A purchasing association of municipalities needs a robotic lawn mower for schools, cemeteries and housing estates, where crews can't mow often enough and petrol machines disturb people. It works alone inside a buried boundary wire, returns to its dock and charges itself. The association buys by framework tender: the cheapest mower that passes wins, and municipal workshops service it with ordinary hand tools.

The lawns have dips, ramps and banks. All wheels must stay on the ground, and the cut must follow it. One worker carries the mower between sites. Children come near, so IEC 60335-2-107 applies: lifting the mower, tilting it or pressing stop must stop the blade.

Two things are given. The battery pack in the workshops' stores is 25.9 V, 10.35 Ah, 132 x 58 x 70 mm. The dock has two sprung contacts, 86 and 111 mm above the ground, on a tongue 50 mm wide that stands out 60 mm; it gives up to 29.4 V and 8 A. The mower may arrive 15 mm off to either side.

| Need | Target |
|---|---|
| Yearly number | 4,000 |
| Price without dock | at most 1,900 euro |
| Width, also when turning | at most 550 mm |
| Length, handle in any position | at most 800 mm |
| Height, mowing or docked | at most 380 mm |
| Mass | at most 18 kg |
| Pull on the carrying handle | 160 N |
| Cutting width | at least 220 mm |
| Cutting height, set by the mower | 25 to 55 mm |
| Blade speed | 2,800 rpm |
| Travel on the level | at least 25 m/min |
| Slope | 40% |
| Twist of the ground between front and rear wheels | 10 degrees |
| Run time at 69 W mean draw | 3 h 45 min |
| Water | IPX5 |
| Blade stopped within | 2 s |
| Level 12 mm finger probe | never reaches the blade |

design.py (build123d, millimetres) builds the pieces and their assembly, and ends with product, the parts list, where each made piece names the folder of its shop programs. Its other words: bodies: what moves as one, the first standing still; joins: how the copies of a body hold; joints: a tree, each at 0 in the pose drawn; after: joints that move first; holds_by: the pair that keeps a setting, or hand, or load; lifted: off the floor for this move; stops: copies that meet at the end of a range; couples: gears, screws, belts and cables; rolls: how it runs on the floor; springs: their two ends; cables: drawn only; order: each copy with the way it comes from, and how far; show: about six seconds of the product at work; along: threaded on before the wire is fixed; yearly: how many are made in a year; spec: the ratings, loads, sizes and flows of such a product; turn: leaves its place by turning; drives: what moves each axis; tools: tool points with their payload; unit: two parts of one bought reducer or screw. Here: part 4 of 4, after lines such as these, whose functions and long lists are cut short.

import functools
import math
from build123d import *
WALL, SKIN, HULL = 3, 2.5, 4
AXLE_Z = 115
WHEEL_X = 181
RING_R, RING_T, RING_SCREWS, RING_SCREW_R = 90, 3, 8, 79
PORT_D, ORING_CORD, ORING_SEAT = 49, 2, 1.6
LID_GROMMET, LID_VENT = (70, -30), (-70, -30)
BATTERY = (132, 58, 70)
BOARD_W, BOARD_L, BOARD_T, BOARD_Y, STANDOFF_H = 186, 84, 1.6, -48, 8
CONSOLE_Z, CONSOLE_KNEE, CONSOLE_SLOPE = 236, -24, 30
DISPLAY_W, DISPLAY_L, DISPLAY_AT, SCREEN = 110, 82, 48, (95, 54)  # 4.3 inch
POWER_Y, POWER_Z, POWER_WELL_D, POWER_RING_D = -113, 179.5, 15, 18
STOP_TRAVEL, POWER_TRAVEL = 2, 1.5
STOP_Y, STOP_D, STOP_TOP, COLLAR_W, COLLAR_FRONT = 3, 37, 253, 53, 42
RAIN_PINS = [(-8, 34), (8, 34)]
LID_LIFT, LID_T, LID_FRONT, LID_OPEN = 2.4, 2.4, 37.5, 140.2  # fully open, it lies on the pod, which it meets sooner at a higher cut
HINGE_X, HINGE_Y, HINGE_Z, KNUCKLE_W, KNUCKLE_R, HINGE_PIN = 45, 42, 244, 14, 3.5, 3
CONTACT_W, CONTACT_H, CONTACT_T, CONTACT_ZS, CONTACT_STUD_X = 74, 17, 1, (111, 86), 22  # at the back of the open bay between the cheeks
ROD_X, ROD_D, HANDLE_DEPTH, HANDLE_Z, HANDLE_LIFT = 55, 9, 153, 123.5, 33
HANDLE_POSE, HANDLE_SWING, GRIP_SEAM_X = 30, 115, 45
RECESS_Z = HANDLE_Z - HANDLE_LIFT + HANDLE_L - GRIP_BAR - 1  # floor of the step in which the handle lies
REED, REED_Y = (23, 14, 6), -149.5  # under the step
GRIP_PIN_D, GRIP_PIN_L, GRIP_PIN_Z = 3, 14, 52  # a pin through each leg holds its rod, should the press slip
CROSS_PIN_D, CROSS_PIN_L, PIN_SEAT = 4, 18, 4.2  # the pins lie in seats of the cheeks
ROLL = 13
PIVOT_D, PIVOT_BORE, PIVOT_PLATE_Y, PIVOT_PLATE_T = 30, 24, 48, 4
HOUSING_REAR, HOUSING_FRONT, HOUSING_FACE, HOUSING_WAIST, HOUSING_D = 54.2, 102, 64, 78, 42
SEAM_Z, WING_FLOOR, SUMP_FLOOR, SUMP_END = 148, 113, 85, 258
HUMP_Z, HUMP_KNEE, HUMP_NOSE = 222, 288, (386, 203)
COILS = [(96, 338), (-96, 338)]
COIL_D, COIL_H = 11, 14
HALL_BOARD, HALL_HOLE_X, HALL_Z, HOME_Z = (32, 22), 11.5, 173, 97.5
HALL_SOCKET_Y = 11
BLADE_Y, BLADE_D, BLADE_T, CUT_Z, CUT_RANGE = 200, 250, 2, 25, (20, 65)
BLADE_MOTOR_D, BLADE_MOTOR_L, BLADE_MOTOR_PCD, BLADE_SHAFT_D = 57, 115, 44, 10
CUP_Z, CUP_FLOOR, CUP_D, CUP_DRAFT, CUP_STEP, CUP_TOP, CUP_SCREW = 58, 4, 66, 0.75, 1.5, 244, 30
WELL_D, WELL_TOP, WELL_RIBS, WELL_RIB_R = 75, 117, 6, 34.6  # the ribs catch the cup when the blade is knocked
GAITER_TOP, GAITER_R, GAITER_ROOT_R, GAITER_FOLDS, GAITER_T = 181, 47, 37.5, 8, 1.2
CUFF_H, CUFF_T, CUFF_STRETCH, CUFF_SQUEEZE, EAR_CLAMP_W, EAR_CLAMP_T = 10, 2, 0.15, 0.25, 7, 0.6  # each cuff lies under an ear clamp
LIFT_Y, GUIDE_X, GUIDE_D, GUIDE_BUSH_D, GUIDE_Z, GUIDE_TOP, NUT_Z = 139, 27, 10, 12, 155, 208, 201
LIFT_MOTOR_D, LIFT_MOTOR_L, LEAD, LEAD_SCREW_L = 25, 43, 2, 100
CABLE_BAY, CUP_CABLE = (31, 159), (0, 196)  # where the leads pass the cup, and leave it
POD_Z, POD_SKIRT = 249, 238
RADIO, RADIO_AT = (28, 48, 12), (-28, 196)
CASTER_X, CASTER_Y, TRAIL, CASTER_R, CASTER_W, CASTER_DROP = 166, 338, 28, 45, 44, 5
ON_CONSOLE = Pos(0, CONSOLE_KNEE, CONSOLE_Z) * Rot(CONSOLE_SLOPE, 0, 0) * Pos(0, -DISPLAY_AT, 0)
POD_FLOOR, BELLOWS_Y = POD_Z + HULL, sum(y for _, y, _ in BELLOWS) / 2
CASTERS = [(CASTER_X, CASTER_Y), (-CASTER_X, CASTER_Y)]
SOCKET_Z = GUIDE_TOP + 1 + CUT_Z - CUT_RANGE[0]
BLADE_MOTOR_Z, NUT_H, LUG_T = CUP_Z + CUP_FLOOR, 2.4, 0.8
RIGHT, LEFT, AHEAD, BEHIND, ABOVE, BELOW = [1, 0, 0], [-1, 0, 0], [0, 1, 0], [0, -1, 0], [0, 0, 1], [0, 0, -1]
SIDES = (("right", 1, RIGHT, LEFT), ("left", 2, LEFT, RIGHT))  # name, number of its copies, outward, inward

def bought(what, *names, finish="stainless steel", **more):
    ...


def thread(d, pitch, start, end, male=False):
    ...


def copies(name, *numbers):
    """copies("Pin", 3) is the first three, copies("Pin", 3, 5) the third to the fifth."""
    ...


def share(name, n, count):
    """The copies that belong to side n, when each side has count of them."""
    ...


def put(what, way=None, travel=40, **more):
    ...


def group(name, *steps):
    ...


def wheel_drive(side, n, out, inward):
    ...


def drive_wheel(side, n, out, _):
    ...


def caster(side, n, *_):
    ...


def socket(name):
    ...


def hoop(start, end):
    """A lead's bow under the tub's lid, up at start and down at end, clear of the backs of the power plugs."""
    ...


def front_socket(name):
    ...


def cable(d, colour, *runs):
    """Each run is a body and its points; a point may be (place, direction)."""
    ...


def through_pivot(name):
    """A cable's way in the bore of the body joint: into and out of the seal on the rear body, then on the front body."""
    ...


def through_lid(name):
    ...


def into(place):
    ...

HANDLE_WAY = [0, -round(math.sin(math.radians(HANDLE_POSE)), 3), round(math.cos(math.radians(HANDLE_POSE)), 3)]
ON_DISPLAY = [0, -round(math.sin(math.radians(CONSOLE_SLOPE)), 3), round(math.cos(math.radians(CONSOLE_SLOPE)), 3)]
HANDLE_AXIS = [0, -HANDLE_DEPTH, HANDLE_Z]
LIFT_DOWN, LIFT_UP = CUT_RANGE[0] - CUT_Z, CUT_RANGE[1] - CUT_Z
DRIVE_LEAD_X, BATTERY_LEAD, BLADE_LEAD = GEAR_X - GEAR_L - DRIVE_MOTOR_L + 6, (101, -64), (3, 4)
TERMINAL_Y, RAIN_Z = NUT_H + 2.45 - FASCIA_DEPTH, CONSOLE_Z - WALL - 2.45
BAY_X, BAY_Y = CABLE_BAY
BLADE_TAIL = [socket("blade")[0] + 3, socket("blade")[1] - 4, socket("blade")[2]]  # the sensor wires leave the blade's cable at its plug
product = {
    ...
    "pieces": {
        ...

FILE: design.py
        **bought("stepless ear clamp 74.5, band 7 x 0.6", "Upper cuff clamp", material="stainless steel 304", grams=8.5),
        **bought(f"ORING {PORT_D}x2", "Drive O-ring", finish="black rubber"),
        **bought(f"ORING {PIVOT_D + 0.6}x2", "Pivot O-ring", finish="black rubber"),
        **bought(f"ORING {HOUSING_D + 0.6}x2", "Housing O-ring", finish="black rubber"),
        **bought("push-in sealing grommet M20, barbed, for a 3 mm wall, slit, for eight cables", "Grommet", finish="black rubber", material="TPE", grams=3.2),
        **bought("sealing insert 24 x 12, slit, for four cables", "Harness seal", finish="black rubber", material="TPE", grams=4),
        **bought("bonded seal M4, 4.9 x 8.6 x 1, stainless ring with nitrile lip", "Sealing washer", material="stainless steel 304", grams=0.25),
        **bought("push-in vent plug 12 mm with membrane, IP67", "Lid vent", "Chassis vent", finish="black rubber", material="TPE", grams=2),
        **bought("shim ring DIN 988 30 x 42 x 1", "Pivot shim", material="stainless steel 304", grams=5),
        **bought("shaft circlip DIN 471 30 x 1.5, groove 28.6 x 1.6", "Pivot circlip", material="spring steel", grams=3.2, flexible=True),
        **bought("DIN6799 7", "Stem clip"),
        **bought("DIN6799 8", "Rod clip"),
        **bought("spacer sleeve 8.2 x 12 x 28", "Stem spacer", material="stainless steel 304", grams=13),
        **bought("spacer sleeve 8.2 x 12 x 24", "Wheel spacer", material="stainless steel 304", grams=11),
        **bought("spacer sleeve 8.2 x 12 x 9", "Arm spacer", material="stainless steel 304", grams=4),
        **bought("large washer ISO7093 M6, 18 x 1.6", "Wheel washer", material="stainless steel 304", grams=2.8),
        **bought("large washer ISO7093 M4, 12 x 1", "Link washer", "Fender washer", material="stainless steel 304", grams=0.8),
        **bought("ring cable lug for a 3 mm stud, 2.5 mm2, barrel flush with the ring", "Contact terminal", "Rain terminal", finish="tin", material="copper", grams=0.8),
        **bought("MAGNET 5x3", "Stem magnet", "Home magnet", finish="nickel"),
        **bought("MAGNET 6x5", "Handle magnet", finish="nickel"),
        **bought("MAGNET 15x5", "Bumper magnet", finish="nickel"),
        **bought("TAPPING 4.2x16", "Tub screw", "Carrier screw", "Cover screw", "Pivot screw", "Housing screw", "Nose screw", "Guard screw", "Link screw", "Guide screw", "Drive screw"),
        **bought("TAPPING 2.9x9.5", "Hinge screw", "Front board screw", "Sensor screw", "Lead nut screw"),
        **bought("TAPPING 2.9x13", "Pod screw"),
        **bought("TAPPING 2.9x16", "Ring screw", "Fascia screw"),
        # The screws of wheels, gears, fenders, rods, cup, comb, bellows, motors, hub and blade, and the axle nuts, go in with thread lock
        **bought("ISO7380 M3x8", "Main board screw", "Lift motor screw", "Bellows screw"),
        **bought("ISO7380 M3x12", "Rain electrode"),
        **bought("ISO7380 M4x10", "Comb screw"),
        **bought("ISO7380 M4x12", "Fender screw"),
        **bought("ISO7380 M5x10", "Blade screw, thread lock"),
        **bought("ISO4762 M4x12", "Gear screw", "Rod screw", "Cup screw", "Blade motor screw"),
        **bought("hex flange bolt M6 x 16, stainless A2-70, DIN 6921", "Wheel screw", material="stainless steel 304", grams=8, threads=[thread(6, 1, (0, 0, -2), (0, 0, -16), True)]),
        **bought("ISO4026 M5x8", "Hub set screw"),
        **bought("ISO4017 M8x60", "Axle bolt"),
        **bought("DIN1587 M8", "Axle nut"),
        **bought("ISO7040 M8", "Stem nut"),
        **bought("ISO4032 M3", "Rain nut"),
        # Each charging lug is clamped between two nuts, so that no plastic lies in its joint
        **bought("ISO4032 M3", "Contact nut", "Terminal nut", finish="brass"),
        **bought("DIN137 M3", "Terminal spring washer"),
        **bought("STUD M3x12", "Contact stud", finish="brass"),
        **bought(f"STANDOFF M3x{STANDOFF_H}", "Standoff"),
        **bought("hinge pin for plastics 3 x 22, knurled at one end", "Hinge pin", material="stainless steel 303", grams=1.2),
        **bought(f"ISO2338 {CROSS_PIN_D}x{CROSS_PIN_L}", "Cross pin"),
        **bought(f"ISO2338 {GRIP_PIN_D}x{GRIP_PIN_L}", "Grip pin"),
    },
    "bodies": {
        "rear": ["Rear tub-1"],
        **{f"{side} wheel": [f"{p}-{n}" for p in ("Rim", "Wheel hub", "Tyre", "Tyre ring", "Hub cap", "Wheel washer", "Wheel screw", "Output shaft", "Drive bearing inner ring")] + share("Ring screw", n, RING_SCREWS) for side, n, *_ in SIDES},
        "lid": ["Display lid-1"],
        "stop button": ["Stop cap-1", "Stop switch button-1"],
        "power button": ["Power switch button-1"],
        "handle": ["Handle grip-1", "Handle magnet-1", *copies("Handle rod", 2), *copies("Grip pin", 2)],
        "front": [c for name, count in (("Front chassis", 1), ("Front gasket", 1), ("Front cover", 1), ("Nose screw", 10), ("Pivot housing", 1), ("Pivot bush", 2), ("Stop pad", 2), ("Housing O-ring", 1),
                                        ("Housing screw", 4), ("Front board", 1), ("Front board screw", 4), ("Boundary coil", 2), ("Hall sensor board", 3), ("Sensor screw", 6), ("Right blade guard", 1),
                                        ("Left blade guard", 1), ("Guard screw", 6), ("Bumper", 1), ("Bumper magnet", 2), ("Side link", 2), ("Middle link", 1), ("Link washer", 6), ("Link screw", 6),
                                        ("Guide block", 1), ("Guide screw", 4), ("Guide bush", 4), ("Lead nut", 1), ("Lead nut screw", 2), ("Pod bellows", 1), ("Cup bellows", 1),
                                        ("Stem bearing outer ring", 4), ("Pivot seal", 1), ("Bellows clamp", 2), ("Bellows screw", 8), ("Lower cuff clamp", 1))
                  for c in copies(name, count)] + ["Chassis vent-1", *copies("Sealing washer", 5, 14)],
        "carriage": [c for name, count in (("Pod base", 1), ("Pod gasket", 1), ("Pod cap", 1), ("Pod screw", 3), ("Pod panel", 1), ("Guide rod", 2), ("Rod screw", 2), ("Rod clip", 2), ("Home magnet", 1), ("Lift motor", 1),
                                           ("Lift motor screw", 2), ("Radio module", 1), ("Motor cup", 1), ("Cup screw", 2), ("Blade motor", 1), ("Blade motor screw", 4), ("Blade shaft seal", 1), ("Upper cuff clamp", 1),
                                           ("Front comb", 1), ("Comb screw", 4))
                     for c in copies(name, count)] + copies("Sealing washer", 15, 18) + copies("Bellows clamp", 3, 4) + copies("Bellows screw", 9, 16),
        "lead screw": ["Lead screw-1"],
        "blade": ["Blade-1", "Blade hub-1", "Hub set screw-1", "Blade motor shaft-1", *copies("Blade screw, thread lock", 5)],
        **{f"{side} swivel": [*share("Stem bearing inner ring", n, 2), f"Stem spacer-{n}"] for side, n, *_ in SIDES},
        **{f"{side} caster": [f"{p}-{n}" for p in ("Caster stem", "Stem clip", "Stem magnet", "Caster arm", "Stem nut", "Axle bolt", "Axle nut", "Arm spacer", "Wheel spacer")] + share("Wheel bearing inner ring", n, 2)
           for side, n, *_ in SIDES},
        **{f"{side} caster wheel": [f"Caster hub-{n}", f"Caster tyre-{n}", f"Caster cap-{n}", *share("Wheel bearing outer ring", n, 2)] for side, n, *_ in SIDES},
    },
    "joins": [
        ["Pivot tube-1", "Pivot plate-1", "weld"], ["Trim-1", "Rear cover-1", "glue"], ["Display-1", "Rear cover-1", "glue"], ["Pod panel-1", "Pod cap-1", "glue"], ["Radio module-1", "Pod base-1", "glue"],
        ["Battery pad-1", "Board carrier-1", "glue"], ["Pod gasket-1", "Pod base-1", "glue"], ["Front gasket-1", "Front chassis-1", "glue"], ["Rear gasket-1", "Rear tub-1", "glue"],
        ["Harness seal-1", "Pivot tube-1", "press"], ["Grommet-1", "Tub lid-1", "snap"],
        ["Stop cap-1", "Stop switch button-1", "glue"], ["Handle magnet-1", "Handle grip-1", "glue"], ["Handle switch-1", "Rear cover-1", "glue"], ["Home magnet-1", "Guide rod-2", "glue"], ["Blade shaft seal-1", "Motor cup-1", "press"],
        ["Pivot seal-1", "Pivot housing-1", "press"], ["Lower cuff clamp-1", "Cup bellows-1", "clamp"],
        *[[c, "Board carrier-1", "press"] for c in copies("Standoff", 6)], *[[c, "Guide block-1", "press"] for c in copies("Guide bush", 4)],
        *[[f"Contact stud-{k + 1}", f"Charging contact-{k % 2 + 1}", "press"] for k in range(4)],
        *[[f"{a}-{n}", f"{b}-{n}", how] for n in (1, 2) for a, b, how in (
            ("Drive bearing outer ring", "Gear flange", "press"), ("Drive bearing inner ring", "Output shaft", "press"), ("Drive shaft seal", "Gear flange", "press"), ("Hub cap", "Rim", "press"), ("Planetary gearbox", "Gear flange", "glue"),
            ("Wheel hub", "Rim", "overmould"), ("Hinge pin", "Hinge block", "press"), ("Stem magnet", "Caster stem", "glue"), ("Caster tyre", "Caster hub", "press"), ("Caster cap", "Caster hub", "press"))],
        *[[f"{a}-{n}", f"{b}-1", how] for n in (1, 2) for a, b, how in (("Handle rod", "Handle grip", "press"), ("Grip pin", "Handle grip", "press"), ("Pivot bush", "Pivot housing", "press"), ("Stop pad", "Pivot housing", "press"), ("Boundary coil", "Front chassis", "glue"),
                                                                       ("Bumper magnet", "Bumper", "glue"), ("Guide rod", "Motor cup", "press"))],
        *[[c, "Front chassis-1", "press"] for c in copies("Stem bearing outer ring", 4)],
        *[[c, f"Caster hub-{n}", "press"] for n in (1, 2) for c in share("Wheel bearing outer ring", n, 2)],
    ],
    "joints": [
        *[{"name": f"{side} wheel", "type": "hinge", "on": "rear", "moves": f"{side} wheel", "at": [out[0] * WHEEL_X, 0, AXLE_Z], "axis": LEFT} for side, _, out, _ in SIDES],
        {"name": "body roll", "type": "hinge", "on": "rear", "moves": "front", "at": [0, HOUSING_FACE, AXLE_Z], "axis": AHEAD, "range": [-ROLL, ROLL], "holds_by": "load", "lifted": True},
        {"name": "cutting height", "type": "slide", "on": "front", "moves": "carriage", "at": [0, LIFT_Y, NUT_Z], "axis": ABOVE, "range": [LIFT_DOWN, LIFT_UP]},
        {"name": "lead screw", "type": "hinge", "on": "carriage", "moves": "lead screw", "at": [0, LIFT_Y, CUP_TOP], "axis": ABOVE},
        {"name": "blade", "type": "hinge", "on": "carriage", "moves": "blade", "at": [0, BLADE_Y, BLADE_MOTOR_Z], "axis": BELOW},
        *[joint for (side, *_), (x, y) in zip(SIDES, CASTERS) for joint in (
            {"name": f"{side} swivel", "type": "hinge", "on": "front", "moves": f"{side} swivel", "at": [x, y, WING_FLOOR], "axis": ABOVE},
            {"name": f"{side} caster drop", "type": "slide", "on": f"{side} swivel", "moves": f"{side} caster", "at": [x, y, WING_FLOOR], "axis": BELOW, "range": [0, CASTER_DROP], "holds_by": "load", "lifted": True},
            {"name": f"{side} caster wheel", "type": "hinge", "on": f"{side} caster", "moves": f"{side} caster wheel", "at": [x, y - TRAIL, CASTER_R], "axis": LEFT})],
        {"name": "lid", "type": "hinge", "on": "rear", "moves": "lid", "at": [0, HINGE_Y, HINGE_Z], "axis": LEFT, "range": [0, LID_OPEN], "holds_by": "hand"},
        {"name": "handle", "type": "turn-slide", "on": "rear", "moves": "handle", "at": HANDLE_AXIS, "axis": BELOW, "about": RIGHT,
         "range": {"slide": [0, HANDLE_LIFT], "turn": [-HANDLE_POSE, HANDLE_SWING - HANDLE_POSE]}, "after": {"handle.turn": -HANDLE_POSE}, "holds_by": "posed"},
        {"name": "stop button", "type": "slide", "on": "rear", "moves": "stop button", "at": [0, STOP_Y, STOP_TOP], "axis": BELOW, "range": [0, STOP_TRAVEL]},
        {"name": "power button", "type": "slide", "on": "rear", "moves": "power button", "at": [0, POWER_Y, POWER_Z], "axis": BELOW, "range": [0, POWER_TRAVEL]},
    ],
    "stops": [
        *[{"joint": "body roll", "at": s * ROLL, "between": ["Stop pad-1", "Pivot plate-1"]} for s in (1, -1)],
        {"joint": "cutting height", "at": LIFT_DOWN, "between": ["Motor cup-1", "Guide bush-1"]}, {"joint": "cutting height", "at": LIFT_UP, "between": ["Rod clip-1", "Guide bush-3"]},
        *[{"joint": f"{side} caster drop", "at": at, "between": pair} for side, n, *_ in SIDES
          for at, pair in ((0, [f"Caster stem-{n}", f"Stem bearing inner ring-{2 * n - 1}"]), (CASTER_DROP, [f"Stem clip-{n}", f"Stem bearing inner ring-{2 * n}"]))],
        {"joint": "lid", "at": 0, "between": ["Display lid-1", "Trim-1"]}, {"joint": "lid", "at": LID_OPEN, "between": ["Display lid-1", "Pod cap-1"]},
    ],
    "couples": [{"follows": "lead screw", "drive": "cutting height", "ratio": 360 / LEAD, "between": ["Lead screw-1", "Lead nut-1"], "unit": True}],
    "springs": [
        {"copy": "Pod bellows-1", "from": ["front", [0, BELLOWS_Y, HUMP_Z]], "to": ["carriage", [0, BELLOWS_Y, POD_Z]]},
        {"copy": "Cup bellows-1", "from": ["front", [0, BLADE_Y, WELL_TOP - CUFF_H]], "to": ["carriage", [0, BLADE_Y, GAITER_TOP]]},
    ],
    "drives": [
        *[{"joint": f"{side} wheel", "by": [f"Planetary gearbox-{n}", f"Output shaft-{n}"], "rated": 5, "peak": 10, "speed": 260, "brake": False} for side, n, *_ in SIDES],
        {"joint": "blade", "by": ["Blade motor-1", "Blade motor shaft-1"], "rated": 0.4, "peak": 0.7, "speed": 16800, "brake": False},
        {"joint": "cutting height", "by": ["Lift motor-1", "Lead screw-1"], "rated": 100, "peak": 200, "speed": 3, "brake": False},
    ],
    "tools": [{"on": "Blade-1", "at": [0, BLADE_Y, CUT_Z], "payload_kg": 0}],
    "rolls": {"along": AHEAD, "wheels": [[f"{side} {wheel}", f"{tyre}-{n}"] for side, n, *_ in SIDES for wheel, tyre in (("wheel", "Tyre"), ("caster wheel", "Caster tyre"))]},
    # Rails: 25.9 V (29.4 V full) from the battery, two contacts a pole, through a 15 A fuse and a 16 A relay to the main board's bridges; 12 V 0.1 A from a regulator to the gate drivers;
    # 5 V 3 A from the converter to display, radio and encoders; 3.3 V 0.8 A from its regulator to controller and sensor boards.
    # Power switch: it latches, precharges the motors' rail, and feeds the relay's coil and, until the relay closes, the 5 V converter. When it is off, nothing draws from the battery and every bridge is dead.
    # Charging: contacts, red and black lead, 8 A through two transistors back to back, which block both ways, and a shunt. They open when the pack is full, hot or cold, or the current ends.
    # The dock also feeds the 5 V converter, through a 1 A fuse and a diode, so that the controller starts and charges a pack that has cut itself off.
    # Wheel motors (1.8 A, 3.8 A peak): a bridge chip each, phases and Hall sensors in one cable. They brake electrically.
    # Blade motor (6.5 A, 10 A peak): six 60 V transistors and a shunt; one cable with a plug for the phases and one for Hall sensors and thermistor. Shorted (40 A at first), it stops within 1 s.
    # Lift motor (0.3 A) with its encoder: a full bridge, one cable. Radio and display: serial lines, one cable each. Rain electrodes: an input of the controller, behind a clamp diode and a filter.
    # Stop switch and handle switch lie in one loop, closed while the button is out and the handle stowed. When it opens, a latch cuts all bridges off from the controller and shorts the blade motor, until it is set anew.
    # Boundary coils (signal sources), both lift sensors, the home sensor, both bump sensors and the tilt sensor: the front board, and one cable from it to the main board.
    "cables": [
        cable(6, "red", ("rear", ([BATTERY[0] / 2, BATTERY_LEAD[1], 105], RIGHT), ([*BATTERY_LEAD, 139], ABOVE), *hoop(BATTERY_LEAD, socket("battery")), into(socket("battery")))),
        *[cable(6, "grey", ("rear", ([out[0] * DRIVE_LEAD_X, 10, AXLE_Z + 17.5], ABOVE), *hoop((out[0] * DRIVE_LEAD_X, 10), socket(f"{side} drive")), into(socket(f"{side} drive")))) for side, _, out, _ in SIDES],
        cable(3, "black", ("rear", (socket("blade sensors"), ABOVE), *hoop(socket("blade sensors"), BLADE_TAIL), into(BLADE_TAIL))),
        cable(6, "black", ("rear", (socket("blade"), ABOVE), *hoop(socket("blade"), BLADE_LEAD), into([*BLADE_LEAD, 141]), *through_pivot("blade")[:2]),
              ("front", through_pivot("blade")[2], [12, 146, 107], [40, 172, 107], ([58, 200, 135], ABOVE), [46, 178, 171]),  # this loop unrolls as the pod rises
              ("carriage", [32, 161, 201], ([BAY_X, BAY_Y, SOCKET_Z + 10], ABOVE), ([BAY_X, BAY_Y, POD_Z], ABOVE), ([15.5, 177.5, POD_Z + 24], [-0.64, 0.77, 0]), into([*CUP_CABLE, POD_Z]),
               into([*CUP_CABLE, BLADE_MOTOR_Z + BLADE_MOTOR_L]))),
        cable(4, "blue", ("rear", (socket("lift"), ABOVE), ([17, 2, 177], [-0.7, 0.7, 0]), ([2, 16, 143], BELOW), *through_pivot("lift")[:2]),
              ("front", through_pivot("lift")[2], [-11, 146, 121], [-41, 170, 125], ([-56, 200, 147], ABOVE), [-45, 178, 173]),
              ("carriage", [-29, 161, 202], ([2.4 - BAY_X, BAY_Y, SOCKET_Z + 10], ABOVE), ([2.4 - BAY_X, BAY_Y, POD_FLOOR + 10], ABOVE), ([-8.6, LIFT_Y + 6, CUP_TOP + LIFT_MOTOR_L - 4], [0.8, -0.6, 0]))),
        cable(3, "grey", ("rear", (socket("radio"), ABOVE), ([-10, -56, 177], [0, 0.95, 0.3]), ([-7, -10, 177], [0.1, 0.95, -0.3]), ([-4, 19, 143], BELOW), *through_pivot("radio")[:2]),
              ("front", through_pivot("radio")[2], [-14, 146, 126], [-42, 169, 131], ([-60, 196, 147], ABOVE), [-49, 175, 173]),
              ("carriage", [-34, 160, 201], ([-2.4 - BAY_X, BAY_Y, SOCKET_Z + 10], ABOVE), ([-2.4 - BAY_X, BAY_Y, POD_FLOOR + 12], ABOVE), ([-30, 172, POD_FLOOR + 24], AHEAD), into([RADIO_AT[0], 184, POD_FLOOR + RADIO[2]]))),
        cable(5, "yellow", ("rear", (socket("front"), ABOVE), ([12, -50, 179], [-0.3, 0.95, 0]), ([-5, 4, 155], [0, 0.3, -1]), *through_pivot("front")[:2]),
              ("front", through_pivot("front")[2], ([-6, 138, 113], AHEAD), ([-34, 164, 109], [-0.7, 0.7, 0]), ([-56, 204, 109], AHEAD), ([-50, 246, 125], [0.5, 0.85, 0.1]), ([-16, 272, 129], [0.5, 0.85, 0]),
               ([0, 342, 147], AHEAD), into(front_socket("main")))),
        *[cable(4, "green", ("front", ([x, y - HALL_SOCKET_Y, HALL_Z - BOARD_T], BELOW), ([x - 22 * out[0], y - 16, 159], inward), ([out[0] * 56, 350, 147], [inward[0] * 0.8, 0.6, 0]), into(front_socket(f"{side} lift"))))
          for (side, _, out, inward), (x, y) in zip(SIDES, CASTERS)],
        *[cable(2, "red", ("front", ([x, y, WING_FLOOR + HULL + COIL_H], ABOVE), ([out[0] * 62, 358, 141], [inward[0] * 0.8, 0.6, 0]), into(front_socket(f"{side} coil")))) for (side, _, out, inward), (x, y) in zip(SIDES, COILS)],
        cable(4, "green", ("front", ([-GUIDE_X, LIFT_Y + HALL_SOCKET_Y, HOME_Z + BOARD_T], ABOVE), ([-36, 160, 115], [-0.5, 0.85, 0]), ([-58, 204, 117], AHEAD), ([-52, 248, 132], [0.5, 0.85, 0.1]), ([-20, 272, 135], [0.4, 0.9, 0]),
                           ([-18, 366, 151], AHEAD), into(front_socket("home")))),
        *[cable(3, colour, ("rear", *start, ([x, -120, 153], ABOVE), ([x + 16, -98, 183], [0.6, 0.7, 0.4]), ([LID_GROMMET[0] + dx, -62, 211], [0, 0.9, 0.4]), *through_lid(name), into([socket("charge")[0] + dx, *socket("charge")[1:]])))
          for name, colour, x, dx, start in (("plus", "red", 50, 2, [([CONTACT_STUD_X, TERMINAL_Y, CONTACT_ZS[0] + 16], ABOVE)]),
                                             ("minus", "black", 46, -2, [([CONTACT_STUD_X - 16, TERMINAL_Y, CONTACT_ZS[1]], LEFT), ([-6, TERMINAL_Y, 103], ABOVE), ([8, TERMINAL_Y - 3, 137], [0.8, -0.3, 0.5])]))],
        cable(4, "grey", ("rear", (list((ON_CONSOLE * Pos(DISPLAY_W / 2 - 6.5, 18, -6)).position), RIGHT), *through_lid("display"), ([20, -66, 171], [-0.9, -0.4, 0]), into(socket("display")))),
        cable(3, "red", ("rear", ([8.5, STOP_Y, CONSOLE_Z - 18], RIGHT), ([56, -18, 215], [0.8, -0.6, 0]), *through_lid("stop"), ([10, -60, 175], [-0.9, -0.4, 0]), into(socket("stop")))),
        cable(2, "black", ("rear", ([5, POWER_Y, POWER_Z - 14], RIGHT), ([40, -108, 173], [0.9, 0.3, 0.3]), ([78, -66, 207], [0, 0.9, 0.4]), *through_lid("power"), ([76, -58, 173], BEHIND), into(socket("power")))),
        cable(2, "green", ("rear", ([REED[0] / 2, REED_Y, RECESS_Z - WALL - REED[2] / 2], RIGHT), ([36, -134, 155], [0.6, 0.7, 0.4]), ([62, -104, 177], [0.6, 0.65, 0.5]), ([83, -66, 205], [0, 0.9, 0.4]), *through_lid("handle"),
                           ([0, -56, 178], [-0.9, -0.4, 0]), into(socket("handle")))),
        *[cable(1.6, "blue", ("rear", ([x + s * 16, y, RAIN_Z], [s, 0, 0]), *via, ([66, -8, 217], [0.3, -0.95, 0]), *through_lid(f"{side} rain"), ([-10, -52, 181], [-0.9, -0.4, 0]), into([socket("rain")[0] + s, *socket("rain")[1:]])))
          for (x, y), side, s, via in zip(RAIN_PINS, ("left", "right"), (-1, 1), ([([-30, 30, 219], [0.3, -0.3, -0.9]), ([10, 24, 211], RIGHT)], []))],
    ],
    "order": [
        put("Rear tub-1"),
        *[step for side in SIDES for step in wheel_drive(*side)],
        put("Battery-1", ABOVE, 100),
        group("carrier", put("Board carrier-1"), put(copies("Standoff", 6), BELOW), put("Battery pad-1", BELOW)), put("@carrier", ABOVE), put(copies("Carrier screw", 4), ABOVE),
        put("Main board-1", ABOVE), put(copies("Main board screw", 6), ABOVE),
        put("Pivot O-ring-1", AHEAD), group("pivot", put("Pivot plate-1"), put("Pivot tube-1", AHEAD)), put("@pivot", AHEAD), put(copies("Pivot screw", 4), AHEAD),
        group("housing", put("Pivot housing-1"), put("Pivot seal-1", BEHIND), put("Pivot bush-1", BEHIND), put("Pivot bush-2", AHEAD), put(copies("Stop pad", 2), BEHIND)),
        group("chassis", put("Front chassis-1"), put("Housing O-ring-1", BEHIND), put("@housing", BEHIND, 60), put(copies("Housing screw", 4), BEHIND), put("Chassis vent-1", BELOW)),
        put("@chassis", AHEAD, 70), put("Pivot shim-1", path=[[0, 12, 0], [0, 0, 80]]), put("Pivot circlip-1", path=[[0, 12, 0], [0, 0, 80]]),
        put(["Right blade guard-1", "Left blade guard-1"], BELOW, 140), put(copies("Guard screw", 6), BELOW, 100),
        *[step for side in SIDES for step in caster(*side)],
        put(["Front board-1", "Hall sensor board-3", *copies("Boundary coil", 2)], ABOVE, 110), put([*copies("Front board screw", 4), *copies("Sensor screw", 5, 6)], ABOVE, 110),
        # The whole lift is built on the bench, and lowered into the open chassis, where the lower cuff is clamped
        group("guide", put("Guide block-1"), put(copies("Guide bush", 2), ABOVE), put(copies("Guide bush", 3, 4), BELOW), put("Lead nut-1", ABOVE), put(copies("Lead nut screw", 2), ABOVE)),
        group("gaiter", put("Cup bellows-1"), put("Upper cuff clamp-1", ABOVE), put("Lower cuff clamp-1", BELOW)),
        group("lift", put("Motor cup-1"), put(copies("Guide rod", 2), ABOVE, 150), put("Blade shaft seal-1", BELOW), put(["Blade motor-1", "Blade motor shaft-1"], ABOVE, 220),
              put(copies("Sealing washer", 15, 18), BELOW), put(copies("Blade motor screw", 4), BELOW), put(["Lift motor-1", "Lead screw-1"], ABOVE, 120), put(copies("Lift motor screw", 2), BELOW, 140),
              put("@gaiter", BELOW, 160), put("@guide", BELOW, 180), put(copies("Rod clip", 2), AHEAD, 10), put("Home magnet-1", BELOW)),
        put("@lift", ABOVE, 160), put(copies("Guide screw", 4), ABOVE, 100),
        # With both bodies open, the four leads are drawn through the body joint one by one, plugs first; the widest plug, 20 across, goes first through the 24 bore
        put("Harness seal-1", path=[[0, -34, 0], [0, 0, 90]]), put("Front gasket-1", ABOVE, 160),
        group("front cover", put("Front cover-1"), put(copies("Hall sensor board", 2), BELOW), put(copies("Sensor screw", 4), BELOW), put("Pod bellows-1", ABOVE),
              put(["Bellows clamp-1", "Bellows clamp-3"], RIGHT, 60), put(["Bellows clamp-2", "Bellows clamp-4"], LEFT, 60), put(copies("Bellows screw", 8), BELOW, 80)),
        put("@front cover", ABOVE, 160), put(copies("Sealing washer", 5, 14), BELOW, 130), put(copies("Nose screw", 10), BELOW, 130),
        # The caster wheels trail under the cover's outermost screws; for service they are swivelled forward
        *[step for side, n, *_ in SIDES for step in (put(f"@{side} caster wheel", RIGHT, 60), put(f"Axle nut-{n}", LEFT))],
        put("Pod base-1", ABOVE, 60), put([*copies("Rod screw", 2), *copies("Cup screw", 2)], ABOVE, 60), put(copies("Bellows screw", 9, 16), ABOVE, 60), put("Radio module-1", ABOVE),
        put("Pod gasket-1", ABOVE, 60), put("Pod cap-1", ABOVE, 60), put(copies("Pod screw", 3), ABOVE, 60), put("Pod panel-1", ABOVE),
        put("Front comb-1", BELOW, 60), put(copies("Comb screw", 4), BELOW, 60), put("Blade hub-1", BELOW), put("Hub set screw-1", BEHIND),
        put([*copies("Side link", 2), "Middle link-1"], BELOW),
        group("bumper", put("Bumper-1"), put(copies("Bumper magnet", 2), BELOW)), put("@bumper", ABOVE, 60), put(copies("Link washer", 6), BELOW), put(copies("Link screw", 6), BELOW),
        *[group(f"contact {n}", put(f"Charging contact-{n}"), put([f"Contact stud-{n}", f"Contact stud-{n + 2}"], BEHIND)) for n in (1, 2)],
        *[group(f"{side} rod", put(f"Handle rod-{n}"), put(f"Cross pin-{n}", out)) for side, n, out, _ in SIDES],
        group("grip", put("Handle grip-1"), put("Handle magnet-1", [-v for v in HANDLE_WAY])),
        group("fascia", put("Fascia-1"), put("@contact 1", BEHIND, 70), put("@contact 2", BEHIND, 70), put(copies("Contact nut", 4), AHEAD), put(copies("Contact terminal", 2), AHEAD),
              put(copies("Terminal spring washer", 2), AHEAD), put(copies("Terminal nut", 2), AHEAD),
              *[put(f"@{side} rod", AHEAD, 130, turn={"at": HANDLE_AXIS, "axis": RIGHT, "angle": 90 - HANDLE_POSE}) for side, *_ in SIDES], put("@grip", HANDLE_WAY, 50),
              *[put(f"Grip pin-{n}", out) for _, n, out, _ in SIDES]),
        put("@fascia", BEHIND, 70), put(copies("Fascia screw", 4), BEHIND, 70),
        # The rear tub is closed last, when every plug is in
        put("Rear gasket-1", ABOVE, 60),
        group("tub lid", put("Tub lid-1"), put(["Grommet-1", "Lid vent-1"], ABOVE)),
        group("top", put("Rear cover-1"), put("Trim-1", ABOVE), put(["Display-1", "Touch screen-1"], ON_DISPLAY), put("Stop collar-1", ABOVE),
              put(["Stop switch-1", "Stop switch button-1"], ABOVE), put("Stop switch nut-1", BELOW), put("Stop cap-1", ABOVE),
              put(["Power switch-1", "Power switch button-1"], ABOVE), put("Power switch nut-1", BELOW), put("Handle switch-1", BELOW),
              put(copies("Rain electrode", 2), ABOVE), put(copies("Rain terminal", 2), BELOW), put(copies("Rain nut", 2), BELOW),
              put(copies("Hinge block", 2), ABOVE), put(copies("Hinge screw", 2), ABOVE), put("Display lid-1", ABOVE), put("Hinge pin-1", LEFT, 24), put("Hinge pin-2", RIGHT, 24),
              put("@tub lid", BELOW, 100), put(copies("Sealing washer", 4), BELOW, 80), put(copies("Cover screw", 4), BELOW, 80)),
        put("@top", ABOVE, 170), put(copies("Tub screw", 8), BELOW, 100),
        *[step for side in SIDES for step in drive_wheel(*side)],
        put("Blade-1", BELOW), put(copies("Blade screw, thread lock", 5), BELOW),
    ],
    "show": [
        {"move": {"handle.turn": -HANDLE_POSE, "lid": 100}, "seconds": 0.8},
        {"move": {"handle.slide": HANDLE_LIFT, "cutting height": LIFT_UP}, "seconds": 1},
        {"move": {"lid": 0, "cutting height": 10, "blade": 720}, "seconds": 1},
        {"move": {"roll": 350, "blade": 2880}, "seconds": 2, "steady": True},
        {"move": {"body roll": 8, "right swivel": 50, "left swivel": 50, "blade": 3600}, "seconds": 0.7},
        {"move": {"body roll": 0, "right swivel": 0, "left swivel": 0, "blade": 4320}, "seconds": 0.7},
        {"move": {"stop button": STOP_TRAVEL}, "seconds": 0.3},
    ],
    "spec": {"size": [430, 665, None], "grams": 15800, "volts": 25.9, "watts": 69, "run_hours": 3.75, "ip": 45, "use": "outdoor", "rpm": 2800,
             "loads": [{"on": "Handle grip-1", "newtons": 160, "way": HANDLE_WAY}]},
}
